**Background**
Small machining and assembly shops often have two or three machines in a row and too little work to give each its own robot. They need a six-axis robot arm on a covered 3 m floor track, so that one arm can tend the whole row. The shop's control cabinet stands beyond one end of the track and runs on single-phase 220 V.

**Goals**
- Carry 7 kg, tool and work together, on a tool face to ISO 9409-1-31.5-4-M5. The first hand grips workpieces of up to 1.2 kg.
- Reach at least 1,050 mm from the arm's upright axis to the wrist centre, and turn at least 150° to either side.
- Travel at least 2.0 m along the track at 1 m/s, and return to a position within 0.3 mm along it.
- Hold the arm's mounting face 700 to 950 mm above the floor, to suit machine tables and doors.
- When the power fails, every axis holds its full load.

**Constraints**
- Floor space for the track is 3.4 by 0.7 m, including anything that runs out past its ends.
- The whole machine, without the cabinet, weighs at most 500 kg, the limit of the customers' hoists.
- Staff step across the track. Wherever a foot can land on a cover, it must bear 1,000 N.
- No cable hangs outside the arm. Cables reach the track at one end only.
- It works indoors at 5 to 40 °C, in dust and light swarf, for two shifts a day. Greasing by hand is allowed twice a year at most.
- 60 systems are built a year. The aim is a works cost of 30,000 euros without the cabinet.

**Design reasoning**

**What the brief loads**

The worst case is the arm at full stretch with 7 kg, 165 mm ahead of the tool face. I estimate 180 kg of moving mass with the load, to be confirmed by weighing.

- Turning at 300°/s, about 46 kg of arm and load at a mean radius of 0.7 m pulls sideways with 46 × 0.7 × 5.24² = 880 N.
- With the arm raised a little, this and the weight tip the carriage with about 1.5 kN m at rail height.

**Getting along 3 m of floor**

1. **Rack and pinion.** A 32 mm ball screw for 2 m of travel and a 0.6 m carriage is 2.6 m long. It whirls near 780 rpm, which is 0.26 m/s at a 20 mm lead. A module 2 pinion with 32 teeth advances 201 mm a turn. A 3,000 rpm servo through 10:1 gives 1.0 m/s.
   - Rated push is 2.4 N m × 10 / 0.032 m = 750 N, or 700 N after losses. Accelerating 180 kg at 2 m/s² takes 360 N.

2. **Two tubes as the bed.** A 40 mm steel plate 2.7 m long and 0.6 m wide weighs 509 kg, over the whole limit. Two 100 × 100 × 5 tubes have 1.7 times its bending stiffness. Feet stand 1,370 mm apart. With the arm stretched sideways at rest, one beam carries about 1.6 kN and sags 0.15 mm at most.

3. **Flat rails and stud rollers.** Profiled ball guides would also do, but they cost more and want finer seats. Here the cost aim decides. Each rail is an 11 mm C45 bar whose edge overhangs its seat by 20 mm. That edge must be hardened, which the model does not call for yet. Each of four blocks holds a roller on top, one below and one on the flank.
   - The roller tracks are 418 mm apart. Tipping puts 1,500 / 0.418 = 3.6 kN on one side. Half the weight makes it 4.5 kN, and the front roller takes up to 3.3 kN of it, or 3.6 kN when the arm points diagonally forward.
   - The other side lifts with 2.7 kN, so the lower rollers are needed.

4. **The chain between the beams.** Beside a 600 mm bed, the 118 mm chain makes 718 mm, over the 700 allowed. Between the beams it lies in a tray. Its 90 mm bend radius is six times the thickest cable's diameter.

5. **A folded pedestal.** Two 4 mm channels between ground end plates, with a 30 mm adapter on top, put the arm at 830 mm. Front and rear stay open for service, under panels.

**Six joints that swallow their own cables**

6. **Hollow strain wave cartridges.** At every joint but J5, reducer, frameless motor, brake and encoder are built as one unit on the bench. The leads go through the bores of J1 and J4 and through hollow hubs at J2, J3 and J5.

7. **Link lengths.** 25 + 610 + 555 = 1,190 mm to the wrist centre.

8. **Drive sizes.** Static need against rated torque, which is the lower of the reducer's figure and the motor's through the gearing at 60%:
   - **J1:** 125 N m. It lifts nothing, so its output bearing sets the size: an estimated 820 N m of tilt against 849.
   - **J2:** the load takes 7 × 9.81 × 1.45 = 100 N m. With the arm's own weight I estimate 289, against 310. The next smaller reducer gives 178 and fails.
   - **J3:** the load takes 58 N m. With the forearm it is about 105, against 173.
   - **J4 and J5:** 7 × 9.81 × 0.285 = 19.6 N m, against 34 and 24.
   - **J6:** 5.4 N m, so the load's centre may lie 79 mm off the flange's axis.

9. **J5 by belt.** Even J6's smaller cartridge is about 108 mm long, and the wrist is 80 mm wide. So J5's motor sits back in the forearm and drives its reducer through a 1:1 toothed belt.

10. **Forks held from both sides.** At J2 and J3 a hub enters each cheek from outside. One takes the reducer's output, the other a second bearing and the cables. Jacking threads push the hubs out again.

11. **The hand.** Two rubber-faced fingers at 70 N and a friction of 0.8 hold 112 N. A 1.2 kg part pulls 1.2 × 44 = 53 N in J1's fastest swing. J2, J3 and J5 at full speed in one direction would add up to 7 + 28 + 61 = 96 m/s² and tear it out, so the controller holds every swing with a part to 44. Coolant on a part can bring the friction below the 53 / 140 = 0.38 that this takes, so the tips must also hold it by their shape.

**Made sixty times a year**

- **Bed:** sawn S235 tube and laser-cut plate, welded. Seat strips and fences are ground after welding, so weld distortion does not reach the rails.
- **Covers, tray, panels, hood:** 2 mm DC01, laser-cut and, but for the flat panels, folded. Serrated washers on bare spots earth them.
- **Arm links:** sand-cast A356 with 1.5° draft, machined at the seats. One link arm from solid needs a billet of more than 70 kg. Die-casting tools do not pay at 60 a year.
- **Cheek covers:** printed ABS with a 2.5 mm wall. There are four shapes at 60 or 120 a year each, too few for moulds.
- **Housings and hubs:** turned 6061. Rotor shafts are C45 with ground journals.
- **Bought:** reducers, motors, brakes, encoders, bearings, rollers, track servo and gearbox, chain, lubricator, gripper, connectors, screws.

**Cables from cabinet to fingertips**

- Five cables enter through glands at the far end and run unbroken along tray and chain into the pedestal. Two feed the arm from below.
- Clamps and rubber anchors hold the leads on both sides of the moving loops. At J5 about 234 mm of lead takes 120°, or 513° a metre, so the leads must be rated for ±540° a metre.
- A slip ring at J6 feeds the gripper. Its contacts meet as the hand is screwed on.

**Order of assembly**

1. Weld, relieve, grind, tap and paint the bed.
2. Fit tray, rails, rack and sensor flags.
3. Run the carriage on, set the eccentric rollers, slide in the drive and set the mesh with its jack screw.
4. Fit end plates, buffers and covers.
5. Bolt down the pedestal and lay the chain.
6. Build the joint cartridges on the bench, then the arm from the base outward, threading the harness link by link.
7. Tension the belt, master the axes with gauge pins and close the covers.

For service, lids open to J4's plugs and the base board, and each cheek cover lifts off after its screws.

**Check against the brief**

The model that follows does not yet have the shaped fingertips, hardened rails, stronger cover tops and middle cover asked for here. All hold up its release, and so do the price, the hazard of J5's belt and the stopping distances of the arm's axes, which are still to be worked out.

- **7 kg payload:** not shown yet. By estimate the drives hold it at rest, with the load's centre up to 165 mm ahead of the tool face and 79 mm off its axis. J2 runs at 93% of its rating by estimate, and J5 has 3.7 N m left for the wrist's own weight. J2's root-mean-square moment over a work cycle, with acceleration, must be worked out from weighed links; above 310 N m it needs a stronger motor. Both J2 and J5 need a thermal test.
- **1.2 kg workpiece:** met for dry parts in swings of up to 44 m/s², with twice the grip needed; missed for wet ones. Their tips must be shaped to the customers' parts, and the seats worked out to take the 53 N without friction. Heavier work needs another hand.
- **Tool face:** met, with four M5 on a 31.5 mm circle, a 40 mm boss, a 20 mm recess and a 5 H7 pin hole, but the hand's electrical socket sits in the centring recess, so another tool needs a hollow spigot, or the socket comes out.
- **Reach and turn:** met, 1,190 mm and ±170°.
- **Travel and speed:** met, 2,265 mm between buffers, 2,215 between the last limit sensors, at 1.0 m/s.
- **Return within 0.3 mm:** to be tested. Gearbox play is 0.05 mm and tooth play 0.1.
- **Mounting height:** met, 830 mm.
- **Holding without power:** met. Brakes through the gearing hold 600 N m at J2, 240 at J3, 80 at J4, 50 at J5 and 25 at J6. J1 and the track carry no weight, and have brakes too. J5's brake acts through its belt, so a broken belt lets the wrist drop. At the brake's limit the belt pulls only 0.5 / 0.019 = 26 N, but the manual still has it checked twice a year and changed every two years.
- **Floor space:** met, about 3.06 by 0.61 m. At the near end the chain's loop looks out of the end plate by 29 mm at the buffers, so 50 mm must stay free there.
- **500 kg:** to be confirmed: about 440 kg as drawn. Covers of 4 mm sheet instead of 2 would add about 27 kg and leave only 33 in hand, from which the middle cover must come too. Weigh the first one.
- **1,000 N footstep:** to be tested on the ledge, which has gussets at most 460 mm apart. Missed on the narrow top, where a foot can land too: it needs thicker or ribbed sheet, worked out for 1,000 N and clear of the carriage, which passes 3 mm under its lip, at some cost in weight.
- **Cables:** met. The arm's leads run inside the links and under their covers, and all five cables enter at the far end.
- **Supply:** the voltage suits, as 220 V × √2 = 311 V and the motors are wound for 310. But 4 kVA draws 18 A, so the customers must be asked whether their circuit gives it.
- **Dust, swarf, temperature and two shifts:** to be tested. Joints are sealed and the rollers run under the covers, but the rack lies open from above.
- **Covered track:** missed in the middle, where 380 mm between the covers lie open to swarf and feet. It needs a cover that lets carriage and chain pass and bears 1,000 N.
- **Greasing:** a lubricator feeds the pinion and the rollers are sealed. The interval is to be tested.
- **30,000 euros:** not costed; the parts list must be priced before release. Flat rails, the welded bed, sand castings and printed covers serve it.

Other open points and trade-offs:
- J1's output bearing has only about 3% in hand in the fastest swing at full stretch, and less when the load's centre lies off the tool's axis. This rests on an estimate, so the tilt must be worked out; above 849 N m, J1 needs a lower speed or a larger bearing.
- J1's stop takes the stretched, loaded arm only at about 95°/s, so the controller slows the axis first. J2 to J6 have no hard stops. So all six axes have encoders safety-rated to SIL 2, and amplifiers that monitor position and speed and brake an axis that passes a limit. How early each limit must act is open: the stopping distances must be worked out. J5's encoder sits on the motor's side of the belt and can't see it break. That hazard is open too: J5 needs a brake on the reducer's side, or a risk assessment must show that the drop harms no one.
- A 2,000 N emergency stop puts 64 N m on a gearbox rated for 45 in normal running, so it is bought with a rating of 90 for emergency stops.

design.py (build123d, millimetres) builds the pieces and their assembly, and ends with product, the parts list, where each made piece names the folder of its shop programs. Its other words: bodies: what moves as one, the first standing still; joins: how the copies of a body hold; joints: a tree, each at 0 in the pose drawn; stops: copies that meet at the end of a range; couples: gears, screws, belts and cables; cables: drawn only; order: each copy with the way it comes from, and how far; show: about six seconds of the product at work; stands: false if it is held, hung or bolted down; mounted: what a wall, door or bench holds; slings: cloth or cord fast to two bodies; yearly: how many are made in a year; spec: the ratings, loads, sizes and flows of such a product; drives: what moves each axis; tools: tool points with their payload; tolerances: datums, sizes and fits that matter, by piece. Part 1 of 6:

FILE: design.py
"""Six-axis arm on a covered 3 m floor track."""

import math
from bisect import bisect
from collections import namedtuple
from functools import cache
from itertools import accumulate

from build123d import *


# ---------------------------------------------------------------- axes
BED_L = 3000
CARRIAGE_Y = 265  # middle of the pedestal, from the middle of the bed
MOUNT_Z = 830  # the arm's mounting face
BASE_H, SEAM = 240, 2  # base, and the gap at the J1 and J4 seams
J2_UP, J2_OUT = 168, 25  # shoulder axis, from the column's underside and from J1
LINK_L = 610  # J2 to J3
J4_OFFSET, ELBOW_L = 25, 290  # J4 above J3, and J3 to the forearm
FOREARM_L = 265  # forearm's seam to J5
FLANGE_X = 120  # J5 to the tool flange's face
POSE = {"J1": -3, "J2": 40.5, "J3": -127.5, "J5": -92}  # from the arm stretched upright; backward is positive
LIMITS = {"J1": (-170, 170), "J2": (-110, 75), "J3": (-140, 30), "J4": (-160, 160), "J5": (-120, 120), "J6": (-360, 360)}  # within them the controller keeps the hand off the base and pedestal
PAYLOAD = 7  # kg, the arm's rating for any hand with its work
WORKPIECE = 1.2  # kg, the rating of the small hand that it wears

# ---------------------------------------------------------------- bed
BED_W, BED_H = 600, 190
FOOT_W, FOOT_L, FOOT_T = 596, 260, 12
FOOT_YS = (-1370, 0, 1370)
FOOT_WINDOW = (0, 0, 160, 180, 15)  # under the tray
LEVEL_X, LEVEL_Y, ANCHOR_D = 265, 95, 18  # levelling screws and anchor holes under the covers
BEAM, BEAM_WALL, BEAM_R, BEAM_X = 100, 5, 10, 150
BEAM_Z, BEAM_TOP = FOOT_T + BEAM / 2, FOOT_T + BEAM
PAD_T, RAIL_PAD, RACK_PAD = 5.5, (160, 195), (107, 127)  # bars welded on the beams, then ground as the seats of rails and rack: thickness, and the two edges
FENCE_T, FENCE_H = 5.5, 10  # bars beside them, ground on the side that a rail or the rack is pushed against
SEAT_Z = BEAM_TOP + PAD_T
CAP_T, CAP_PITCH, CAP_PLAY = 12, 66, 0.6  # tapped plates in the beams' ends
CROSS, CROSS_WALL, CROSS_R = 50, 4, 6  # cross tubes under the tray
TRAY_W, TRAY_L, TRAY_T, TRAY_RIM, TRAY_SCREW_X, TRAY_SCREW_YS = 196, 1490, 2, 20, 75, (-600, -200, 200, 600)  # in two lengths
CROSS_YS = tuple(s * TRAY_L / 2 + y for s in (-1, 1) for y in TRAY_SCREW_YS)
TRAY_TOP = FOOT_T + CROSS + TRAY_T
COVER_T, COVER_L, COVER_FOOT, COVER_LEDGE, COVER_RISER, COVER_EDGE, COVER_LIP = 2, 1498, 14, 135, 245, 190, 12  # two lengths a side, butted
SUPPORT_T, SUPPORT_Z, SUPPORT_H, SUPPORT_WINDOW = 8, 26, 54, (269, 85, 22, 68, 6)  # gussets under the covers' ledge
COVER_SCREW_YS = (-690, -230, 230, 690)
SUPPORT_YS = tuple(s * COVER_L / 2 + y for s in (-1, 1) for y in COVER_SCREW_YS)
SUPPORT_SCREW_ZS = (SUPPORT_Z + 22, SUPPORT_Z + 40)
END_T, END_FOOT, END_R, NOTCH_W, NOTCH_Z = 8, 4, 50, 168, 62
BUFFER_D, BUFFER_L, BUFFER_X, BUFFER_Z = 40, 40, 140, 166
RAIL_W, RAIL_T, RAIL_L, RAIL_EDGE, RAIL_SCREW_X = 59.6, 11, 2990, 215, 175  # flat rails, partly under the covers
RAIL_YS = tuple(200 * k for k in range(-7, 8))
MODULE, TEETH, PRESSURE, BACKLASH, RACK_TEETH = 2, 32, 20, 0.1, 159  # straight teeth
PINION_R, TOOTH_PITCH = MODULE * TEETH / 2, math.pi * MODULE
LEAD = TEETH * TOOTH_PITCH  # the pinion's advance in a turn
RACK_L, RACK_W, RACK_H, RACK_X, RACK_SCREW_X = RACK_TEETH * TOOTH_PITCH, 39.6, 19.6, 94, 118  # RACK_X is the pitch line
RACK_GAP = 0.6  # between two lengths, so that the pitch across their joint can be set with a gauge
RACK_YS, RACK_HOLE_YS = (-RACK_L, 0, RACK_L), tuple(125 * (k - 3.5) for k in range(8))
EYE_X, EYE_Y = -122, -1370  # lashes the carriage for transport; the track is lifted with slings
FLAG_W, FLAG_L, FLAG_T, FLAG_END = 14, 50, 8, 8  # targets of the carriage's sensors
OUTLET_Y, OUTLET_W, OUTLET_H, OUTLET_T = 1440, 170, 62, 4  # its glands grip the cables from the cabinet
GLAND_YS, GLAND_MS, GLAND_PITCH = (64, 32, 0, -32, -64), (25, 25, 20, 16, 16), 1.5  # places and threads
GLAND_Z, GLAND_SHANK, GLAND_L, OUTLET_EARTH = 38, 11, 28, (78, 16)
EARTH_STUD_AT, STUD_L, STUD_FLANGE = (-125, 1450), 20, (16, 3)  # the main earth, an M6 stud welded on the left beam
STUD_TAG_T, STUD_TAG_L, STUD_TAG_D, STUD_NUT_H = 1, 16, 4.5, 5.2
TOOTHED = {4: (4.3, 8, 0.5), 6: (6.4, 11, 0.7), 8: (8.4, 15, 0.8)}  # serrated washers DIN 6798 A, which earth the coated sheets
CLINCH_SHANK, CLINCH_BODY = (6.4, 0.9), (8.7, 2)  # the tray's self-clinching M5 nuts
CHAIN_W, CHAIN_H, CHAIN_SIDE, CHAIN_BAR, CHAIN_PITCH, CHAIN_R = 118, 42, 9, 4, 45, 90
CHAIN_TOP_Z, CHAIN_SCREW_X = 322, 41
CHAIN_FIXED_Y = 280  # its anchor on the tray
CHAIN_LINKS = 46  # just enough for the travel and the buffers' stroke, so that the lower run always lies on the tray
TRACK_CABLES = ((-36, 15), (-18, 13), (0, 9), (18, 6), (36, 7))  # place across the chain, and diameter

# ---------------------------------------------------------------- carriage and pedestal; y counts from the pedestal's middle
DECK_W, DECK_FRONT, DECK_REAR, DECK_Z, DECK_T = 480, -220, 435, 156, 19
DECK_TOP = DECK_Z + DECK_T
TRAVEL = (-BED_L / 2 + BUFFER_L - CARRIAGE_Y - DECK_FRONT, BED_L / 2 - BUFFER_L - CARRIAGE_Y - DECK_REAR)
ROLLER_D, ROLLER_W, ROLLER_STUD, ROLLER_SHANK, ROLLER_PLAY = 26, 12, 23, 11, 0.02  # stud rollers KR 26: the stud is plain, 10 h7, next to its shoulder
ECCENTRIC_D, ECCENTRIC_L, ECCENTRIC_THROW, ECCENTRIC_WALL = 13, 10, 0.5, 12  # collar of the lower and the flank rollers, which sets their play
BLOCK_T, BLOCK_L, BLOCK_LEG, BLOCK_FOOT, BLOCK_STEP, BLOCK_YS = 24, 110, 74, 90, 124, (-165, 380)  # roller blocks
BLOCK_ROLLER_Y, BLOCK_FLANK_Y, BLOCK_SCREW_YS, BLOCK_PIN_YS = -18, 40, (-34, -2), (-47, 11)
BLOCK_X = RAIL_EDGE + ROLLER_D / 2 + ROLLER_PLAY
DRIVE_X, DRIVE_Y = RACK_X - PINION_R, 305
PINION_W, PINION_BORE, PINION_KEY = 26, 22, 6
GEARBOX, GEARBOX_L, GEARBOX_PILOT, GEARBOX_PCD, GEARBOX_RATIO = 90, 100, 80, 100, 10
SERVO, SERVO_L, SERVO_PILOT, SERVO_PCD, SERVO_SHAFT = 80, 160, 70, 90, 19
MOUNT_W, MOUNT_L, MOUNT_T, MOUNT_SCREW = 150, 104, 12, (64, 32)  # reducer plate
GUARD_BACK, GUARD_FRONT, GUARD_LIP, GUARD_H, GUARD_FLOOR, GUARD_SCREW = 42, 27, 36, 33, 2, (15, 44)  # round the pinion, open only to the rack
ELBOW_OUT, ELBOW_REACH = 13.5, 18.5  # fittings of the grease line
JACK = (16, 40, MOUNT_T)  # block of the screw that sets the mesh
LIMIT_X, LIMIT_YS, HOME_X = -136, (235, 355), -116  # the two limit sensors, and the reference sensor
SENSORS = (*[(LIMIT_X, y) for y in LIMIT_YS], (HOME_X, 0))
# Both limit sensors run onto one long flag at each end. The first, 145 before the buffers, stops a carriage that is over its braking ramp; the second, 25 before them, stops it always.
LIMIT_FLAG_L = LIMIT_YS[1] - LIMIT_YS[0] + FLAG_L
FLAGS = (*[(LIMIT_X, CARRIAGE_Y + sum(LIMIT_YS) / 2 + run, LIMIT_FLAG_L) for run in TRAVEL], (HOME_X, CARRIAGE_Y, FLAG_L))
OILER_D, OILER_H, OILER_AT = 62, 135, (-151, 400)
PED_W, PED_L, PED_TOP, PED_T, PED_FLANGE = 300, 426, 800, 4, 55
PED_FOOT_T, PED_HEAD_T, PED_BOLT_X, PED_BOLT_YS, PED_WINDOW = 14.5, 19.5, 110, (-125, -45, 45, 125), (0, 35, 150, 130, 20)
PED_Z = DECK_TOP + PED_FOOT_T
PED_H = PED_TOP - PED_HEAD_T - PED_Z
PANEL_W, PANEL_T, PANEL_FOOT, PANEL_TOP, PANEL_SCREW_X, PANEL_SCREW_ZS = 270, 2, 182, 792, 112, (228, 490, 756)
GROMMET_D, GROMMET_Z = 62, 704
CHAIN_SLOT_DROP = 16  # room under the chain in the front panel, where it bends down at the near end of the travel
HOOD_W, HOOD_L, HOOD_TOP, HOOD_T, HOOD_FLANGE, HOOD_SCREW_ZS = 230, 180, 440, 2, 26, (250, 410)
HOOD_PORT_D, HOOD_PORT_Y, HOOD_PORT_Z = 22, 70, 240  # leads of the limit sensors and the lubricator
JUNCTION, JUNCTION_Y, JUNCTION_SCREW_X, JUNCTION_PORTS = (110, 30, 26), 140, 48, (32, 16, 0, -16, -32)  # their distribution box
SHELF_W, SHELF_T, SHELF_L, SHELF_Y, SHELF_CHAIN_SCREW = 110, 4, 50, -135, 24  # carries the chain's moving end
ADAPTER_W, ADAPTER_L, ADAPTER_SCREW, CABLE_HOLE = 276, 380, (120, 170), 144

# ---------------------------------------------------------------- links: x along the link, z along its hinge, the drive on +z
DRAFT = 1.5
PILOT, FIT, WIDE_FIT = 3, 0.03, 0.12  # depth of the pilot over a reducer's output; play of a pilot, and of one over 100
BASE_LINE = ((-5, 96), (60, 97), (150, 105), (BASE_H + 5, 119))  # height, radius
BASE_WALL, BASE_FOOT, BASE_FOOT_T, BASE_BOLT, BASE_PIN = 6, 220, 18, 92, 102
BOX_X, BOX_H, BOX_W, BOX_Y, BOX_LID_T = 108, 150, 136, 165, 3
BOX_SCREWS = [(BOX_X + x, z) for x in (-66, 0, 66) for z in (-58, 58)]
BOARD_L, BOARD_W, BOARD_R, BOARD_T, BOARD_HOLES, BOARD_GAP = 100, 92, 3, 1.6, (46, 42), 8
BOARD_SEAT, BOARD_LUG_W, BOARD_LUG_T, BOARD_SPOT = 112, 12, 8, (8, 2)  # the board stands on four spot-faced lugs in the terminal box, and faces its mouth
PLUG_H = 12  # the board's plugs
CELLS, CELL_PEG, CELL_PEG_D = ((17, -10), (17, 10)), (23.2, -6.1), 2.6  # holders of the backup cells, and their fixing holes
BOARD_PLUGS = {"supply inlet": (-42, -15), "feedback inlet": (-42, 22)} | dict(zip([f"J{k} encoder" for k in range(1, 7)] + ["tool sockets", "gripper"], [(u, v) for v in (-37, 37) for u in (-27, -8, 12, 31)]))
BULKHEAD_D, BULKHEAD_T, BULKHEAD_X, BULKHEAD_PCD, SOCKET_X, EARTH_AT = 178, 5, 9, 164, 28, (-58, -20)
# The arm's two connectors are of size 10B (EN 175301-801): flange, screws, body, insert and panel cut-out
HEAVY_FLANGE, HEAVY_SCREW, HEAVY_BODY, HEAVY_INSERT, HEAVY_CUT = (93, 43, 4), (41.5, 16), (73, 43), (62, 33), (65, 35)
HEAVY_H, HEAVY_BACK, PLUG_L = 27, 10, 100
CLIP_D, CLIP_W, CLIP_X, CLIP_SEAT, CLIP_EYE, CLIP_TURN = 16, 12, 80, 10.3, 15.5, 90  # grips the harness under J1, which packs no closer than 16.2
STOP_R, STOP_LEDGE, STOP_BUFFER = 145, 30, (30, 24)  # a buffer on an M16 screw stops J1 half a degree past its range; the head stands over it
LUG_H, LUG_TIP, LUG_FLANK = 20, 10, 30  # the column's lug that meets it: height and width at the tip, angle of the flanks
# Rows: x, the two edges across, half the width along the hinge, and how full the section is.
COLUMN_ROWS = ((-5, -123, 123, 123, 2), (8, -121, 121, 122, 2), (32, -107, 108, 118, 2.3), (66, -108, 90, 120, 3), (115, -118, 77, 124, 4), (J2_UP - 8, -121, 71, 126, 4.5), (J2_UP + 96, -121, 71, 126, 4.5))
COLUMN_ROOM = ((12, -110, 110, 110, 2), (24, -104, 105, 103, 2.2), (36, -99, 99, 97, 2.5), (55, -100, 89, 97, 3.2))
LINK_ROWS = ((-102, -102, 102, 136, 3), (10, -101, 101, 134, 3), (45, -92, 92, 120, 3), (78, -72, 72, 96, 3), (120, -55, 55, 62, 3), (200, -50, 50, 53, 3), (290, -46, 46, 51, 3), (335, -48, 48, 61, 3.2), (380, -57, 57, 92, 3.6), (425, -63, 63, 102, 4), (470, -66, 66, 104, 4.2), (540, -77, 77, 104, 4.5), (LINK_L - 8, -82, 82, 104, 4.7), (LINK_L + 82, -82, 82, 104, 4.7))
LINK_ROOM = ((50, -76, 76, (-58, 26), 3), (98, -55, 55, (-58, 27), 3), (135, -46, 46, (-51, 48), 3), (200, -45, 45, 48, 3), (290, -41, 41, 46, 3), (335, -43, 43, 55, 3.2), (380, -51, 51, 75, 3.8), (425, -57, 57, 77, 4.5), (458, -59, 59, 77, 4.5))
ELBOW_ROWS = ((-86, -84, 88, 63, 3.5), (15, -83, 89, 63, 3.5), (80, -57, 89, 62, 3), (140, -39, 88, 60, 2.5), (200, -37, 87, 61, 2.1), (260, -37, 87, 62, 2), (ELBOW_L + 5, -37, 87, 62, 2))
ELBOW_ROOM = ((30, -58, 79, (-47, 23), 3.2), (82, -49, 82, (-52, 25), 3), (120, -36, 82, (-55, 51), 2.7), (150, -33, 83, 55, 2.4), (200, -32, 82, 56, 2.1), (258, -32, 82, 57, 2))
FOREARM_ROWS = ((-5, -62, 62, 62, 2), (20, -62, 62, 63, 2.2), (55, -61, 61, 68, 2.8), (95, -60, 60, 79, 3.6), (170, -60, 60, 82, 3.6), (FOREARM_L - 8, -59, 59, 82, 3.6), (FOREARM_L + 59, -59, 59, 82, 3.6))
FOREARM_ROOM = ((11, -56, 56, 56, 2), (30, -56, 56, 57, 2.4), (66, -55, 55, 52, 3.2), (100, -54, 54, 49, 4.2), (177, -54, 54, 49, 4.5))
SHOULDER_Z, ELBOW_R, ELBOW_Z, WRIST_R, WRIST_Z, NOSE_D = 80, 81, 64.5, 54, 40, 74  # barrels: radius, and half the width
SHELL_T = 2.5  # wall of the covers
CREASE_DEEP = 1  # a V-shaped seam across a cover's crown
RIM_LAND = 1  # the column covers' flat crown ends in an upright rim, not in a feather edge
# A fork: its axis, half the gap, the gap's floor, the covers' seat, their start, the cable window (start, half width), the cover screws, the covers' seam, and the land of their rim.
Fork = namedtuple("Fork", "x y gap floor seat start window screws crease land", defaults=[None, 0])
COLUMN_FORK = Fork(J2_UP, -J2_OUT, 83, 62, 105, 28, (38, 34), ((46, -52), (46, 44), (105, -86), (105, 44), (236, -65), (236, 15)), 176, RIM_LAND)
LINK_FORK = Fork(LINK_L, 0, 67, 465, 85, 386, (408, 28), tuple((x, s * y) for x, y in ((398, 26), (476, 46), (560, 58), (661, 44)) for s in (-1, 1)), 636)
FOREARM_FORK = Fork(FOREARM_L, 0, 42, 183, 58, 76, (98, 26), tuple((x, s * y) for x, y in ((83, 26), (212, 43), (300, 32)) for s in (-1, 1)))
PORT_X, PORT_L, PORT_W, PORT_Z, PORT_T, PORT_SOCKET = 45, 46, 54, 69, 2, (40, 55)  # lid and two tool sockets on the forearm
HATCH_X, HATCH_L, HATCH_W, HATCH_Z = 180, 72, 54, 63  # lid over J4's plugs, on the elbow's far side
BLANKS = {"link arm": (120, 20, -59), "elbow": (108, 42, -59)}  # M8 threads for the holders of outside hoses, each closed by a set screw
ACCESS_D = {"J1": 106, "J4": 58}  # lets the driver reach the output screws
HORN_T = {"J1": 16, "J4": 11, "J5": 7.5}  # walls that the output screws go through
BUSH_D, BUSH_LIP = {"J1": 64, "J4": 34}, 2
# Mastering: at a joint's zero (J1: a quarter turn from it) a gauge pin passes from a hole in one link into a hole in the next; at J4 and J6 a gauge with two pins bridges the seam
GAUGE_D, GAUGE_DEEP, GAUGE_J1_R, GAUGE_J4_X = 4.01, 6, 131, (-15, 5)
GAUGE_AT = {"J2": (-45, 70), "J3": (-55, 45), "J5": (-25, 35)}  # from the hinge, under the cable side's cover
CLAMP_X = {"J2": 84, "J3": 490, "J5": 150}  # a clamp holds the harness on the cheek before each fork's hub
CLAMP_SLOT, CLAMP_SLOT_H, CLAMP_L, CLAMP_LIFT, CLAMP_EAR, CLAMP_SCREW_Y = 56, 6.5, 10, 5, 3, 40
# Behind each of these joints an anchor holds the harness again, before any plug: two plates on two posts squeeze a rubber pad round the leads
# An anchor: the count in LEADS that its leads exceed, the drive on whose back it stands (at J4: the cable bush), its turn there, and its posts' length.
Anchor = namedtuple("Anchor", "passed drive turn post")
ANCHORS = {"J2": Anchor(0, "J2", 0, 40), "J3": Anchor(1, "J3", 0, 35), "J4": Anchor(3, None, 0, 10), "J5": Anchor(4, "J6", -90, 30)}
ANCHOR_W, ANCHOR_T, ANCHOR_WEB, ANCHOR_RINGS = 11.5, 3, 3, (14, 26)  # the plates' band and thickness, the rubber between two leads, and J4's circles of leads and posts
ANCHOR_PAD_T, ANCHOR_SPACER, ANCHOR_GRIP = 4, (6, 3.2), 0.3  # two spacers limit the pad's squeeze; its holes are this much under the leads
ANCHOR_PLAY, ANCHOR_FLARE = 1, 0.75  # of the leads' holes in the plates
POST_AF, POST_STUD, POST_BORE = 5.5, 6, 8  # M3 standoffs
COLUMN_EARTH, TAG_D, TAG_T = (62, -54), 6, 0.8

# ---------------------------------------------------------------- joint drives, all of them
Reducer = namedtuple("Reducer", "size ratio od ft pcd n m body depth outz length bore shaft outd opcd on om ind ipcd im rated peak speed grams pilot", defaults=[PILOT])
Motor = namedtuple("Motor", "od stack length gap_d bore rim slots poles torque grams")
Brake = namedtuple("Brake", "od length torque grams")
Hub = namedtuple("Hub", "bearing spigot pcd n m flange wall web")
Wave = namedtuple("Wave", "bore t high free newtons")
# A rear bearing's outer ring slides in the motor housing, and a wave washer preloads it. By the bearing's outer diameter:
WAVES = {52: Wave(46, 0.6, 2.4, 4.8, 100), 42: Wave(35, 0.5, 2, 4, 75), 32: Wave(26.4, 0.4, 1.6, 3, 50), 21: Wave(17, 0.3, 1.2, 2.1, 30)}
WAVE_PLAY = 0.4
BRAKE_PILOT, BRAKE_SINK = 2, 3.2  # a brake's spigot enters the bearing's bore and seats the wave washer; its screws' heads are sunk in its steel body
READER_RIM, READER_PILOT, READER_SLEEVE = 7, 1, 4.5  # an encoder's rim sits on a spigot of the brake, and steel sleeves take its screws' load off the plastic
CARTRIDGE_WALL = 2.4  # left of a reducer's flange under the two screws that hold a cartridge shut against its wave washer
ENCODER_L, MOTOR_FLANGE, AIR_GAP = 9, 4, 0.6
BOND, TUBE_BOND, PRESS, PIN_PRESS = 0.05, 0.15, 0.01, 0.02  # play for retaining compound, on a turned seat and on drawn tube; interference of a ground journal, and of a dowel
FLOAT = 0.3  # a fork's second hub has this much play, so that it finds its bearing before it is screwed tight
EFFICIENCY = 0.6  # of a strain wave unit with its seals
RING_T, RINGED = 3, ("J1", "J2", "J3")  # a hard steel ring under the output screws spreads their full preload on the aluminium
OUTPUT_PIN_L = {3: 8, 4: 12, 5: 16, 6: 16}  # the dowel that clocks an output is as thick as its screws
PILOT_POSITION, DOWEL_POSITION = 0.03, 0.02  # zones of a pilot and of its dowel's hole, on the output hubs and at the tool flange
DIAMOND_PINNED = ("J2", "J3")  # their hubs' pilots do the centring, so a diamond pin clocks them, with its lands along the screws' circle
GUIDE_T, GUIDE_L, GUIDE_PLAY = 3, 5.5, 0.2  # an acetal guide on the encoder's back carries the free end of a cable tube
SLIP_D, SLIP_L = 10, 15  # capsule slip ring of the gripper's lead
Connector = namedtuple("Connector", "w shank socket length amps")
LARGE_PLUG, SMALL_PLUG = Connector(10, 8, 13, 24, 16), Connector(7, 4.5, 10, 20, 5)  # of the motors
ENCODER_PLUG, ENCODER_SOCKET_H, ENCODER_SOCKET_SUNK = (3.4, 6.4, 7), 3, 1
# Torsion cables of thin-wall 600 V ETFE cores, with screen and jacket. Motors: 4 x 1.5, 0.75 or 0.34 mm2, in cores of 2, 1.5 or 1.1 across. Signals: 7 x 0.14 mm2, in cores of 0.8.
MOTOR_CABLE_D, SIGNAL_D, EARTH_D, CORE_D = {"J1": 5, "J2": 6.5, "J3": 5, "J4": 4, "J5": 4, "J6": 4}, 3.5, 2, 0.8
LEAD_GAP = 0.2  # between leads that lie side by side
# The leads in the order in which they leave the harness, and how many joints each passes before its own.
LEADS = {"J1 motor": 0, "J1 encoder": 0, "J2 motor": 1, "J2 encoder": 1, "J3 motor": 2, "J3 encoder": 2, "J4 motor": 3, "J4 encoder": 3, "J5 motor": 4, "J5 encoder": 4, "tool sockets": 4, "gripper": 5, "J6 motor": 5, "J6 encoder": 5}


class Drive:
    """A joint's cartridge. z = 0 is the seat of the reducer's flange, and the motor lies below it."""

    def __init__(self, reducer, motor, bearing, bore, brake, shaft_screw, plug, encoder_turn, tube=None):
        self.reducer, self.motor, self.bearing, self.bore, self.brake, self.shaft_screw, self.plug, self.tube = reducer, motor, bearing, bore, brake, shaft_screw, plug, tube
        self.input = reducer.outz + 1 - reducer.length if reducer else -6
        self.stack = self.input - 3 - motor.stack
        self.rotor_end = self.input + 4 - shaft_screw
        self.wall = min(self.stack - (motor.length - motor.stack) / 2 - 2, self.rotor_end - (reducer.im if reducer else 0) - 1)
        self.wave = WAVES[bearing[1]]
        self.back = self.wall - bearing[2] - self.wave.high - BRAKE_PILOT
        self.encoder = self.back - brake.length
        self.end = self.encoder - ENCODER_L
        self.pilot = reducer.pcd - 2 * reducer.m if reducer else motor.od + 14
        self.lead_r, self.plug_r = ((brake.od + size) / 2 + 0.5 for size in (plug.shank, plug.w))
        self.encoder_socket = Rot(0, 0, encoder_turn) * Pos(brake.od / 2 - 6.5, 0, 0)
        self.flats = bearing[0] - (2 if bearing[0] > 20 else 1)  # across the two flats that drive the brake's hub and the encoder's ring
        self.earth_r = (brake.od + TAG_D) / 2 + 0.25


# J1 to J3 take the high-torque series. "rated" is for full life at 2000 rpm; the amplifiers hold their peaks under what the units bear.
# J1 is of size 40 for its output bearing, which takes a moment of 849 N m.
# The outputs of the J4 and J6 units stand only 1 proud, too little for a pilot: two dowels locate each, in holes that are reamed to order.
HIGH_TORQUE = ("J1", "J2", "J3")
J5_REDUCER = Reducer(17, 100, 84, 6, 74, 12, 3, 64, 7, 18, 30, 19, 24, 54, 40, 12, 3, 32, 25.5, 3, 24, 54, 430, (380, 170, 70))
DRIVES = {
    "J1": Drive(Reducer(40, 80, 175, 14, 158, 12, 6, 140, 40, 30, 79, 46, 55, 118, 88, 12, 6, 64, 55, 4, 268, 304, 300, (5236, 1540, 660)), Motor(115, 15, 28, 87, 72, 2.8, 24, 28, 2.6, (330, 290, 240)), (40, 52, 7), 34, Brake(88, 20, 5, 600), 25, LARGE_PLUG, 215, (30, 1.5)),
    "J2": Drive(Reducer(40, 120, 175, 14, 158, 12, 6, 140, 40, 30, 79, 46, 55, 118, 88, 12, 6, 64, 55, 4, 382, 568, 200, (5236, 1540, 660)), Motor(115, 25, 38, 87, 72, 2.8, 24, 28, 4.3, (549, 370, 367)), (40, 52, 7), 34, Brake(88, 20, 5, 600), 35, LARGE_PLUG, 195),
    "J3": Drive(Reducer(32, 120, 147, 11, 132, 12, 5, 115, 32.5, 25, 65.5, 36, 44, 97, 72, 12, 5, 54, 45, 4, 178, 300, 210, (3060, 900, 400)), Motor(100, 15, 27, 75, 62, 2.5, 24, 28, 2.4, (255, 250, 177)), (30, 42, 7), 24, Brake(68, 17, 2, 310), 25, LARGE_PLUG, 165),
    "J4": Drive(Reducer(20, 80, 95, 8, 84, 12, 3, 74, 25.5, 19, 51.5, 21, 26, 62, 46, 8, 4, 34, 27.5, 3, 34, 74, 450, (938, 276, 120), 0), Motor(70, 10, 20, 51, 40, 2, 18, 20, 0.75, (89, 103, 72)), (20, 32, 7), 17, Brake(54, 15, 1, 170), 20, SMALL_PLUG, 165, (16, 1)),
    "J5": Drive(None, Motor(60, 10, 19, 43, 33, 1.8, 18, 20, 0.5, (68, 70, 54)), (12, 21, 5), 0, Brake(38, 14, 0.5, 85), 20, SMALL_PLUG, 60),
    "J6": Drive(Reducer(14, 50, 74, 7, 64, 8, 3, 54, 26, 19, 52.5, 14, 18, 45, 34, 8, 3, 27, 20.5, 3, 5.4, 18, 720, (483, 142, 74), 0), Motor(50, 14, 22, 35, 26, 1.6, 18, 20, 0.42, (69, 43, 49)), (12, 21, 5), 9, Brake(38, 14, 0.5, 85), 25, SMALL_PLUG, 300, (8, 1)),
}
REDUCERS = {joint: drive.reducer or J5_REDUCER for joint, drive in DRIVES.items()}
HUBS = {"J2": Hub((120, 150, 16), 126, 137, 12, 5, 8, 12, 8), "J3": Hub((100, 125, 13), 106, 116, 16, 4, 5, 9, 9), "J5": Hub((50, 65, 7), 56, 66, 6, 3, 4, 9, 0)}
FORKS = {"J2": COLUMN_FORK, "J3": LINK_FORK, "J5": FOREARM_FORK}
BARREL_Z = {"J2": SHOULDER_Z, "J3": ELBOW_Z, "J5": WRIST_Z}
CARRIER_D, CARRIER_T, TOOL_FLANGE_T, CARRIER_PCD, CARRIER_BOSS = 58, 7, 12, 49, 20
OUTPUT = {"J1": BASE_H + SEAM + PILOT, "J2": 77, "J3": 64, "J4": ELBOW_L, "J5": WRIST_Z - PILOT, "J6": FLANGE_X - TOOL_FLANGE_T - CARRIER_T}  # the output faces, in the links that hold the reducers
SEAT = {joint: OUTPUT[joint] + REDUCERS[joint].outz * (1 if joint == "J5" else -1) for joint in OUTPUT}
SEAL = {"J1": (228, 4), "J4": (112, 4)}  # face seals at the seams: diameter and depth of their step
SEAL_SQUEEZE, SEAL_GRIP, FIN_GRIP = 0.9, 0.15, 0.8  # how far a lip, a seal's rim and a plug's fins are pressed back
BELT_PITCH, BELT_TEETH, BELT_W, PULLEY_TEETH, PULLEY_L = 3, 125, 9, 40, 11.6
BELT_SPAN, PULLEY_Z = (BELT_TEETH - PULLEY_TEETH) * BELT_PITCH / 2, SEAT["J5"] + 9
WRIST_MOTOR_X, WRIST_PLATE, WRIST_PLATE_SLOT, WRIST_PLATE_PCD = FOREARM_L - BELT_SPAN, (90, 78, 5), (36, 31), 67

# ---------------------------------------------------------------- tool; the flange's face follows ISO 9409-1-31.5-4-M5
TOOL_BOSS, TOOL_RECESS, TOOL_PCD, TOOL_PIN = 40, 20, 31.5, 5
TOOL_ADAPTER_D, TOOL_ADAPTER_T = 44, 12
GRIPPER, GRIPPER_SCREW_Z, GRIPPER_PILOT = (58, 50, 42), 15, (18, 2.5)
# The gripper's plug stays in its back. Its four spring pins meet the rings of a socket in the flange once pilot and dowel have entered, so the hand lifts off freely
TOOL_BORE, TOOL_PLUG_D, TOOL_PLUG_DEEP, TOOL_PLUG_OUT = 8, 10, 10, 12
GROMMET_LIP, FLANGE_SOCKET_T, FLANGE_SOCKET_SHANK = 1.6, 3, 5
SPRING_PIN_D, SPRING_PIN_PITCH, SPRING_PIN_FREE, SPRING_PIN_STROKE = 0.9, 1.3, 2.4, 1.5  # the socket presses them in by 1
JAW, JAW_Y, JAW_TRAVEL = (18, 10, 12), 11, (-4.5, 6)
JAW_GUIDE, JAW_GUIDE_Y, JAW_GUIDE_Z = (8, 32), 2, 10  # the two jaws' long guides run past each other in the body
FINGER, TIP, TIP_LAP, FINGER_PITCH = (66, 8, 16), (80, 10, 16), 22, 10
# Rubber on each tip: at a friction of 0.8 the two hold 112 N at the rated grip, twice what the rated workpiece pulls at 44 m/s2 (J1's full speed at full reach, the track and weight).
GRIP_PAD, GRIP_PAD_X = (48, 1, 10), 50
TOOL_X = TOOL_ADAPTER_T + GRIPPER[0] + 1 + FINGER[0] - TIP_LAP + GRIP_PAD_X  # the tool point, between the pads


# ================================================================ holes, outlines and lofts
UP, DOWN = (Align.CENTER, Align.CENTER, Align.MIN), (Align.CENTER, Align.CENTER, Align.MAX)
WAYS = {"+X": Vector(1, 0, 0), "-X": Vector(-1, 0, 0), "+Y": Vector(0, 1, 0), "-Y": Vector(0, -1, 0), "+Z": Vector(0, 0, 1), "-Z": Vector(0, 0, -1)}
PITCH = {3: 0.5, 4: 0.7, 5: 0.8, 6: 1, 8: 1.25, 10: 1.5, 12: 1.75, 16: 2}
CLEAR = {3: 3.4, 4: 4.5, 5: 5.5, 6: 6.6, 8: 9, 10: 11, 12: 13.5, 16: 16.5}
HEAD = {3: 5.5, 4: 7, 5: 8.5, 6: 10, 8: 13, 10: 16, 12: 18, 16: 24}
# A pattern of holes, entered from the side "way". Kinds: "drill", "thread" and "ream" go through; "tap" and "pin" are blind;
# "sink" is a counterbore; "pocket" and "seat" are milled or bored, a seat to a close size with a lead-in; "back" is faced from behind.
Holes = namedtuple("Holes", "kind d depth way points pitch", defaults=[None])
LEAD_IN = 0.5
EDGE_BREAK = 0.3  # of cut edges that a hand meets, on pieces that are too large for the tumbler


def ring(pcd, n, start=0, centre=(0, 0)):
    turns = [math.radians(start + 360 * k / n) for k in range(n)]
    return [(centre[0] + pcd / 2 * math.cos(a), centre[1] + pcd / 2 * math.sin(a)) for a in turns]


def corners(u, v, centre=(0, 0)):
    return [(centre[0] + i * u, centre[1] + j * v) for i, j in ((1, 1), (-1, 1), (-1, -1), (1, -1))]


def on_circle(r, arc):
    return r * math.cos(arc / r), r * math.sin(arc / r)


def on_x(x, points):
    return [(x, y, z) for y, z in points]


def on_y(y, points):
    return [(x, y, z) for x, z in points]


def on_z(z, points):
    return [(x, y, z) for x, y in points]


def mouths(holes, lift=0):
    """A place over each hole, with z pointing out of it."""
    return [Plane(Vector(p) + WAYS[holes.way] * lift, z_dir=WAYS[holes.way]).location for p in holes.points]


def cut_holes(patterns):
    """Takes the patterns out of the part that is being built."""
    for holes in patterns:
        r, pitch = holes.d / 2, holes.pitch or PITCH.get(holes.d)
        with Locations(*mouths(holes)):
            Cylinder(r, holes.depth, align=DOWN, mode=Mode.SUBTRACT)
            if holes.kind == "tap":
                Cylinder(r - pitch / 2, holes.depth + 3 * pitch, align=DOWN, mode=Mode.SUBTRACT)
            if holes.kind == "pin":
                Cylinder(r - 0.1, holes.depth + 1, align=DOWN, mode=Mode.SUBTRACT)
            if holes.kind == "seat":
                Cone(r, r + LEAD_IN, LEAD_IN, align=DOWN, mode=Mode.SUBTRACT)


def chamfered(profile):
    """The corners (r, z) of a turned profile; a third number chamfers that corner."""
    out = []
    for k, (r, z, *size) in enumerate(profile):
        for other in (profile[k - 1], profile[(k + 1) % len(profile)]) if size else ():
            far = math.dist((r, z), other[:2])
            out.append((r + (other[0] - r) * size[0] / far, z + (other[1] - z) * size[0] / far))
        out += [] if size else [(r, z)]
    return out


def half_section(profile, plane=Plane.XZ):
    with BuildSketch(plane) as sketch:
        Polygon(*chamfered(profile), align=None)
    return sketch.sketch


def turned(profile, holes=()):
    with BuildPart() as piece:
        revolve(half_section(profile), Axis.Z)
        cut_holes(holes)
    return piece.part


def sleeve(bore, od, z0, z1, edge=0.3):
    return [(bore / 2, z0, edge), (od / 2, z0, edge), (od / 2, z1, edge), (bore / 2, z1, edge)]


# Bent sheet: the corners (x, z) of its middle line, its thickness, and its length along y. The inner radius is one thickness.
Strip = namedtuple("Strip", "line t length")


def bent(strip, holes=()):
    with BuildPart() as sheet:
        with BuildSketch(Plane.XZ):
            with BuildLine():
                FilletPolyline(*strip.line, radius=1.5 * strip.t)
            trace(line_width=strip.t)
        extrude(amount=strip.length / 2, both=True)
        cut_holes(holes)
    return sheet.part


def plate(outline, t, holes=()):
    with BuildPart() as piece:
        extrude(outline, t)
        cut_holes(holes)
    return piece.part


def panel(w, h, r, centre=(0, 0), windows=()):
    """A rounded rectangle, less windows (x, y, w, h, r)."""
    with BuildSketch() as sketch:
        with Locations(centre):
            RectangleRounded(w, h, r)
        for x, y, *size in windows:
            with Locations((x, y)):
                RectangleRounded(*size, mode=Mode.SUBTRACT)
    return sketch.sketch


def drafted(w, h, r, centre, reach):
    """A rounded block that narrows both ways from the parting, z = 0."""
    with BuildPart() as block:
        extrude(panel(w, h, r, centre), reach, both=True, taper=DRAFT)
    return block.part


def section(x, y0, y1, z0, z1, n, slope):
    """A link's outline at x. n: 2 an ellipse, 4 nearly square. Both halves lean in from the parting by slope."""
    y, half, edges = (y0 + y1) / 2, (y1 - y0) / 2, []
    for high in (z1, z0):
        lean = min(slope * abs(high), 0.6 * half)
        turns = [k * math.pi / 400 for k in range(401)]
        rise = [abs(math.sin(t)) ** (2 / n) if 0 < k < 400 else 0 for k, t in enumerate(turns)]
        fine = [Vector(x, y + (half - lean * r) * math.copysign(abs(math.cos(t)) ** (2 / n), math.cos(t)), high * r) for t, r in zip(turns, rise)]
        run = [0, *accumulate((b - a).length for a, b in zip(fine, fine[1:]))]
        spots = [(bisect(run, s := run[-1] * k / 12) - 1, s) for k in range(1, 12)]
        points = [fine[0], *(fine[i] + (fine[i + 1] - fine[i]) * ((s - run[i]) / (run[i + 1] - run[i])) for i, s in spots), fine[-1]]
        ways = [Vector(0, -lean, way * high).normalized() * (run[-1] / 12) for way in (1, -1)]
        edges.append(Edge.make_spline(points, ways, parameters=list(range(13)), scale=False))
    return Wire(edges)


def drum(row, depth):
    """Rows that close an end round about its hinge."""
    x, y0, y1, z0, z1, n = row
    y, out = (y0 + y1) / 2, []
    for turn in (5, 10, 16, 23, 31, 40, 50, 60, 70, 80, 90):
        u = math.cos(math.radians(turn))
        fy, fz = math.sqrt(1 - u * u), (1 - u**n) ** (1 / n)
        out.append((x + depth * (1 - u), y + (y0 - y) * fy, y + (y1 - y) * fy, z0 * fz, z1 * fz, 2 + (n - 2) * fy**0.7))
    return out


def even(rows):
    """Rows at even steps, on curves that pass through the given ones and never overshoot them."""
    steps = [math.hypot(b[0] - a[0], max(abs(v - u) for u, v in zip(a[1:5], b[1:5]))) for a, b in zip(rows, rows[1:])]
    rates = [[(v - u) / h for u, v in zip(a, b)] for a, b, h in zip(rows, rows[1:], steps)]
    slopes = [rates[0], *([2 * p * q / (p + q) if p * q > 0 else 0 for p, q in zip(a, b)] for a, b in zip(rates, rates[1:])), rates[-1]]
    out, count = [], min(max(round(sum(steps) / 15), 10), 48)
    for i in range(count):
        s, k = i * sum(steps) / (count - 1), 0
        while k < len(steps) - 1 and s > steps[k]:
            s, k = s - steps[k], k + 1
        t, h = s / steps[k], steps[k]
        out.append([(1 + 2 * t) * (1 - t) ** 2 * a + t * (1 - t) ** 2 * h * p + t * t * (3 - 2 * t) * b + t * t * (t - 1) * h * q for a, b, p, q in zip(rows[k], rows[k + 1], slopes[k], slopes[k + 1])])
    return out


@cache
def lofted(rows, start=False, end=False, inset=0):
    """A smooth solid through the rows; start and end close it round about a hinge; inset gives the inside of a shell."""
    rows = [(x, y0 + inset, y1 - inset, *(w if isinstance(w, tuple) else (inset - w, w - inset)), n) for x, y0, y1, w, n in rows]
    for way, closed in ((1, start), (-1, end)):
        first, *rest = rows[::way]
        if closed:
            rows = (drum((first[0] + way * inset, *first[1:]), way * (first[2] - first[1]) / 2) + rest)[::way]
    rows = even(rows)
    near = [(rows[max(k - 1, 0)], rows[min(k + 1, len(rows) - 1)]) for k in range(len(rows))]
    steep = [min(math.hypot(1, max(abs(b[1] - a[1]), abs(b[2] - a[2])) / (b[0] - a[0])), 4) for a, b in near]
    return Solid.make_loft([section(*row, math.tan(math.radians(DRAFT)) * s) for row, s in zip(rows, steep)])


def beyond(way, level, start=-1000, end=1000):
    """All that lies past a machined face, between two values of x."""
    low, high = [start, -1000, -1000], [end, 1000, 1000]
    (low if way[0] == "+" else high)["XYZ".index(way[1])] = level
    return Solid.make_box(*(b - a for a, b in zip(low, high)), Plane(low))


# ================================================================ bed
FOOT_HOLES = [Holes("thread", 12, FOOT_T, "+Z", on_z(FOOT_T, corners(LEVEL_X, LEVEL_Y))), Holes("drill", ANCHOR_D, FOOT_T, "+Z", on_z(FOOT_T, [(-LEVEL_X, 0), (LEVEL_X, 0)]))]


def make_foot_plate():
    return plate(panel(FOOT_W, FOOT_L, 5, windows=[FOOT_WINDOW]), FOOT_T, FOOT_HOLES)


RACK_SCREWS = [(RACK_SCREW_X, rack + y) for rack in RACK_YS for y in RACK_HOLE_YS]


def beam_holes(side):
    """Threads in the top of the left (-1) or right (1) beam."""
    def top(m, points):
        return Holes("thread", m, BEAM_WALL, "+Z", [(x - side * BEAM_X, y, BEAM / 2) for x, y in points])
    rail = top(6, [(side * RAIL_SCREW_X, y) for y in RAIL_YS])
    if side > 0:
        return [rail, top(6, RACK_SCREWS)]
    return [rail, top(4, [(x, y + s * (length / 2 - FLAG_END)) for x, y, length in FLAGS for s in (-1, 1)]), top(6, [(EYE_X, EYE_Y)])]


def square_tube(size, wall, r, plane):
    with BuildSketch(plane) as sketch:
        RectangleRounded(size, size, r)
        RectangleRounded(size - 2 * wall, size - 2 * wall, r - wall, mode=Mode.SUBTRACT)
    return sketch.sketch


def beam(side):
    with BuildPart() as tube:
        extrude(square_tube(BEAM, BEAM_WALL, BEAM_R, Plane.XZ), BED_L / 2, both=True)
        cut_holes(beam_holes(side))
    return tube.part


def make_left_beam():
    return beam(-1)


def make_right_beam():
    return beam(1)


Pad = namedtuple("Pad", "inner outer holes")
PADS = {
    "rail": Pad(*RAIL_PAD, [Holes("thread", 6, PAD_T, "+Z", [(RAIL_SCREW_X, y, PAD_T) for y in RAIL_YS])]),
    "rack": Pad(*RACK_PAD, [Holes("thread", 6, PAD_T, "+Z", on_z(PAD_T, RACK_SCREWS))]),
}


def seat_pad(pad):
    with BuildPart() as bar:
        with Locations(((pad.inner + pad.outer) / 2, 0, 0)):
            Box(pad.outer - pad.inner, RAIL_L, PAD_T, align=UP)
        cut_holes(pad.holes)
    return bar.part


def make_rail_pad():
    return seat_pad(PADS["rail"])


def make_rack_pad():
    return seat_pad(PADS["rack"])


def make_fence():
    """x = 0 is its ground side."""
    with BuildPart() as bar:
        Box(FENCE_T, RAIL_L, FENCE_H, align=(Align.MAX, Align.CENTER, Align.MIN))
    return bar.part


CROSS_L = 2 * BEAM_X - BEAM
CROSS_HOLES = [Holes("thread", 4, CROSS_WALL, "+Z", on_z(CROSS / 2, [(-TRAY_SCREW_X, 0), (TRAY_SCREW_X, 0)]))]


def make_cross_tube():
    with BuildPart() as tube:
        extrude(square_tube(CROSS, CROSS_WALL, CROSS_R, Plane.YZ), CROSS_L / 2, both=True)
        cut_holes(CROSS_HOLES)
    return tube.part


CAP_HOLES = [Holes("thread", 8, CAP_T, "+Z", on_z(CAP_T, corners(CAP_PITCH / 2, CAP_PITCH / 2)))]


def make_beam_cap():
    """It stands on the tube's floor for welding; its threads are cut afterwards."""
    size = BEAM - 2 * BEAM_WALL - CAP_PLAY
    return plate(panel(size, size, BEAM_R - BEAM_WALL, (0, -CAP_PLAY / 2)), CAP_T, CAP_HOLES)


SUPPORT_OUT = BED_W / 2 - COVER_T
SUPPORT_HOLES = [Holes("tap", 4, 8, "+X", on_x(SUPPORT_OUT, [(z, SUPPORT_T / 2) for z in SUPPORT_SCREW_ZS]))]


def make_cover_support():
    """Its y stands upright; the roller blocks pass over its step."""
    root, post, step, top = BEAM_X + BEAM / 2, COVER_RISER + COVER_T, SUPPORT_Z + SUPPORT_H, COVER_LEDGE - COVER_T
    with BuildSketch() as outline:
        Polygon((root, SUPPORT_Z), (SUPPORT_OUT, SUPPORT_Z + 12), (SUPPORT_OUT, top), (post, top), (post, step), (root, step), align=None)
        fillet(outline.vertices().filter_by_position(Axis.X, post, SUPPORT_OUT), 3)
        with Locations(SUPPORT_WINDOW[:2]):
            RectangleRounded(*SUPPORT_WINDOW[2:], mode=Mode.SUBTRACT)
    return plate(outline.sketch, SUPPORT_T, SUPPORT_HOLES)


COVER = Strip([(x - COVER_T / 2, z - COVER_T / 2) for x, z in ((BED_W / 2, COVER_FOOT + COVER_T / 2), (BED_W / 2, COVER_LEDGE), (COVER_RISER, COVER_LEDGE), (COVER_RISER, BED_H), (COVER_EDGE + COVER_T, BED_H), (COVER_EDGE + COVER_T, BED_H - COVER_LIP + COVER_T / 2))], COVER_T, COVER_L)
COVER_HOLES = [Holes("drill", CLEAR[5], COVER_T, "+X", on_x(BED_W / 2, [(y, z) for y in COVER_SCREW_YS for z in SUPPORT_SCREW_ZS]))]


def make_track_cover():
    return bent(COVER, COVER_HOLES)

TRAY = Strip([(s * (TRAY_W - TRAY_T) / 2, z) for s, z in ((-1, TRAY_RIM), (-1, TRAY_T / 2), (1, TRAY_T / 2), (1, TRAY_RIM))], TRAY_T, TRAY_L)
TRAY_HOLES = [
    Holes("drill", CLEAR[5], TRAY_T, "+Z", [(s * TRAY_SCREW_X, y, TRAY_T) for y in TRAY_SCREW_YS for s in (-1, 1)]),
    Holes("drill", CLINCH_SHANK[0], TRAY_T, "+Z", [(s * CHAIN_SCREW_X, y - TRAY_L / 2, TRAY_T) for y in (CHAIN_FIXED_Y - 12, OUTLET_Y + 28) for s in (-1, 1)]),
]


def make_chain_tray():
    return bent(TRAY, TRAY_HOLES)


OUTLET = Strip([(42, OUTLET_T / 2), (OUTLET_T / 2, OUTLET_T / 2), (OUTLET_T / 2, OUTLET_H)], OUTLET_T, OUTLET_W)
GLAND_HOLES = [Holes("thread", m, OUTLET_T, "+X", [(OUTLET_T, y, GLAND_Z)], GLAND_PITCH) for y, m in zip(GLAND_YS, GLAND_MS)]
OUTLET_HOLES = [
    Holes("drill", CLEAR[5], OUTLET_T, "+Z", [(28, s * CHAIN_SCREW_X, OUTLET_T) for s in (-1, 1)]),
    Holes("thread", 4, OUTLET_T, "+X", on_x(OUTLET_T, [OUTLET_EARTH])),
    *GLAND_HOLES,
]


def make_outlet_bracket():
    return bent(OUTLET, OUTLET_HOLES)


END_HOLES = [
    Holes("drill", CLEAR[8], END_T, "+Z", on_z(END_T, [p for s in (-1, 1) for p in corners(CAP_PITCH / 2, CAP_PITCH / 2, (s * BEAM_X, BEAM_Z))])),
    Holes("drill", CLEAR[8], END_T, "+Z", on_z(END_T, [(-BUFFER_X, BUFFER_Z), (BUFFER_X, BUFFER_Z)])),
]


def make_end_plate():
    with BuildSketch() as outline:
        with Locations((0, END_FOOT)):
            Rectangle(BED_W, BED_H - END_FOOT, align=(Align.CENTER, Align.MIN))
        fillet(outline.vertices().group_by(Axis.Y)[-1], END_R)
        with Locations((0, NOTCH_Z)):  # takes the nose of the chain's loop at the end of the travel
            Rectangle(NOTCH_W, BED_H, align=(Align.CENTER, Align.MIN), mode=Mode.SUBTRACT)
        fillet(outline.vertices().filter_by_position(Axis.X, -NOTCH_W, NOTCH_W), 4)
    return plate(outline.sketch, END_T, END_HOLES)


RAIL_HOLES = [Holes("drill", 7, RAIL_T, "+Z", [(RAIL_SCREW_X - RAIL_EDGE + RAIL_W / 2, y, RAIL_T) for y in RAIL_YS])]  # wide, so that the rail can be pushed against its shoulder


def make_rail():
    with BuildPart() as rail:
        Box(RAIL_W, RAIL_L, RAIL_T, align=UP)
        cut_holes(RAIL_HOLES)
    return rail.part


FLANK = math.tan(math.radians(PRESSURE))
RACK_HOLES = [
    Holes("drill", CLEAR[6], RACK_H, "+Z", [(RACK_SCREW_X - RACK_X, y, RACK_H / 2) for y in RACK_HOLE_YS]),
    Holes("sink", 11, 7, "+Z", [(RACK_SCREW_X - RACK_X, y, RACK_H / 2) for y in RACK_HOLE_YS]),
]


def make_rack():
    """x = 0 is the pitch line; the teeth point to -x, and each end lies in the middle of a gap."""
    root = 1.25 * MODULE
    with BuildPart() as rack:
        with Locations((RACK_W / 2 - MODULE, 0, 0)):
            Box(RACK_W, RACK_L - RACK_GAP, RACK_H)
        with BuildSketch():
            with GridLocations(0, TOOTH_PITCH, 1, RACK_TEETH + 1):
                Polygon(*[(x, s * (TOOTH_PITCH / 4 - x * FLANK)) for x, s in ((-1.1 * MODULE, -1), (root, -1), (root, 1), (-1.1 * MODULE, 1))], align=None)
        extrude(amount=RACK_H, both=True, mode=Mode.SUBTRACT)
        cut_holes(RACK_HOLES)
    return rack.part


def flag_holes(length):
    points = [(0, s * (length / 2 - FLAG_END), FLAG_T) for s in (-1, 1)]
    return [Holes("drill", CLEAR[4], FLAG_T, "+Z", points), Holes("sink", 8, 4, "+Z", points)]


def make_sensor_flag():
    return plate(panel(FLAG_W, FLAG_L, 2), FLAG_T, flag_holes(FLAG_L))


def make_limit_flag():
    return plate(panel(FLAG_W, LIMIT_FLAG_L, 2), FLAG_T, flag_holes(LIMIT_FLAG_L))


# ================================================================ carriage
BLOCKS = [Pos(s * BLOCK_X, y, 0) * Rot(0, 0, 90 - 90 * s) for y in BLOCK_YS for s in (1, -1)]
BLOCK_NOTCH = SEAT_Z + RAIL_T + 1.5
BLOCK_ARM_TOP = BLOCK_NOTCH + ECCENTRIC_WALL
LOWER_Z, UPPER_Z = SEAT_Z - ROLLER_D / 2 - ROLLER_PLAY, SEAT_Z + RAIL_T + ROLLER_D / 2
BLOCK_HOLES = [
    Holes("thread", 10, BLOCK_T, "-X", [(-BLOCK_T / 2, BLOCK_ROLLER_Y, UPPER_Z)], 1),
    Holes("pin", 10.01, ROLLER_SHANK + 0.5, "-X", [(-BLOCK_T / 2, BLOCK_ROLLER_Y, UPPER_Z)]),  # 10 H7, for the stud's plain shank
    Holes("ream", ECCENTRIC_D + FIT, ECCENTRIC_WALL, "-X", [(-BLOCK_T / 2, BLOCK_ROLLER_Y + ECCENTRIC_THROW, LOWER_Z)]),
    Holes("ream", ECCENTRIC_D + FIT, ECCENTRIC_WALL, "+Z", [(0, BLOCK_FLANK_Y + ECCENTRIC_THROW, BLOCK_ARM_TOP)]),
    Holes("tap", 8, 18, "+Z", [(0, y, DECK_Z) for y in BLOCK_SCREW_YS]),
    *[Holes("pin", 6 + fit, 11, "+Z", [(0, y, DECK_Z)]) for y, fit in zip(BLOCK_PIN_YS, (-PIN_PRESS, FIT))],
]
ROLLERS = [block * mouths(BLOCK_HOLES[0])[0] for block in BLOCKS]  # on the rail's top
# Under the rail, then on its flank. They are set once the carriage is on the rails: a key in the stud's socket turns and holds it, and a spanner reaches its nut from the side.
ECCENTRICS = [block * Plane(at, x_dir=(0, 1, 0), z_dir=out).location for at, out in (((-BLOCK_T / 2, BLOCK_ROLLER_Y, LOWER_Z), (-1, 0, 0)), ((0, BLOCK_FLANK_Y, BLOCK_NOTCH), (0, 0, -1))) for block in BLOCKS]


def block_outline():
    with BuildSketch(Plane.YZ.offset(-BLOCK_T / 2)) as outline:
        a, b, leg = -BLOCK_L / 2, BLOCK_L / 2, BLOCK_LEG - BLOCK_L / 2
        Polygon((a, BLOCK_FOOT), (leg, BLOCK_FOOT), (leg, BLOCK_NOTCH), (b, BLOCK_NOTCH), (b, BLOCK_ARM_TOP), (leg, BLOCK_ARM_TOP), (leg, DECK_Z), (a, DECK_Z), align=None)
        fillet(outline.vertices().sort_by_distance((leg, BLOCK_NOTCH, 0))[:2], 5.5)
    return outline.sketch


def make_roller_block():
    with BuildPart() as block:
        extrude(block_outline(), BLOCK_T)
        with Locations((ECCENTRIC_WALL - BLOCK_T / 2, 0, BLOCK_STEP)):
            Box(BLOCK_T, BLOCK_L, BLOCK_STEP - BLOCK_FOOT, align=(Align.MIN, Align.CENTER, Align.MAX), mode=Mode.SUBTRACT)
        cut_holes(BLOCK_HOLES)
    return block.part


PED_BOLTS = [(s * PED_BOLT_X, y) for y in PED_BOLT_YS for s in (-1, 1)]
PED_PINS, ADAPTER_PINS = [(0, -185), (0, 185)], [(0, s * ADAPTER_SCREW[1]) for s in (-1, 1)]
JACK_X = DRIVE_X - MOUNT_W / 2 - 9 - JACK[0] / 2
DECK_WINDOWS = [PED_WINDOW, (DRIVE_X - 3, DRIVE_Y + 60, GEARBOX + 10, GEARBOX + 128, 10)]  # the drive slides into its notch from behind
DECK_HOLES = [
    Holes("drill", CLEAR[8], DECK_T, "+Z", [tuple((block * Pos(0, y, DECK_T)).position) for block in BLOCKS for y in BLOCK_SCREW_YS]),
    Holes("thread", 12, DECK_T, "+Z", on_z(DECK_T, PED_BOLTS)),
    Holes("drill", 10.5, DECK_T, "+Z", on_z(DECK_T, corners(*MOUNT_SCREW, (DRIVE_X, DRIVE_Y)))),  # wide, so that the mesh can be set
    Holes("drill", CLEAR[6], DECK_T, "+Z", [(JACK_X, DRIVE_Y + s * 13, DECK_T) for s in (-1, 1)]),
    Holes("drill", 12.5, DECK_T, "+Z", on_z(DECK_T, SENSORS)),
    Holes("thread", 12, DECK_T, "+Z", on_z(DECK_T, [OILER_AT]), 1),
    *[Holes("ream", 10 + fit, DECK_T, "+Z", [(*at, DECK_T)]) for at, fit in zip(PED_PINS, (-PIN_PRESS, FIT))],
    Holes("ream", 6 + FIT, DECK_T, "+Z", [tuple((block * Pos(0, y, DECK_T)).position) for block in BLOCKS for y in BLOCK_PIN_YS]),
]
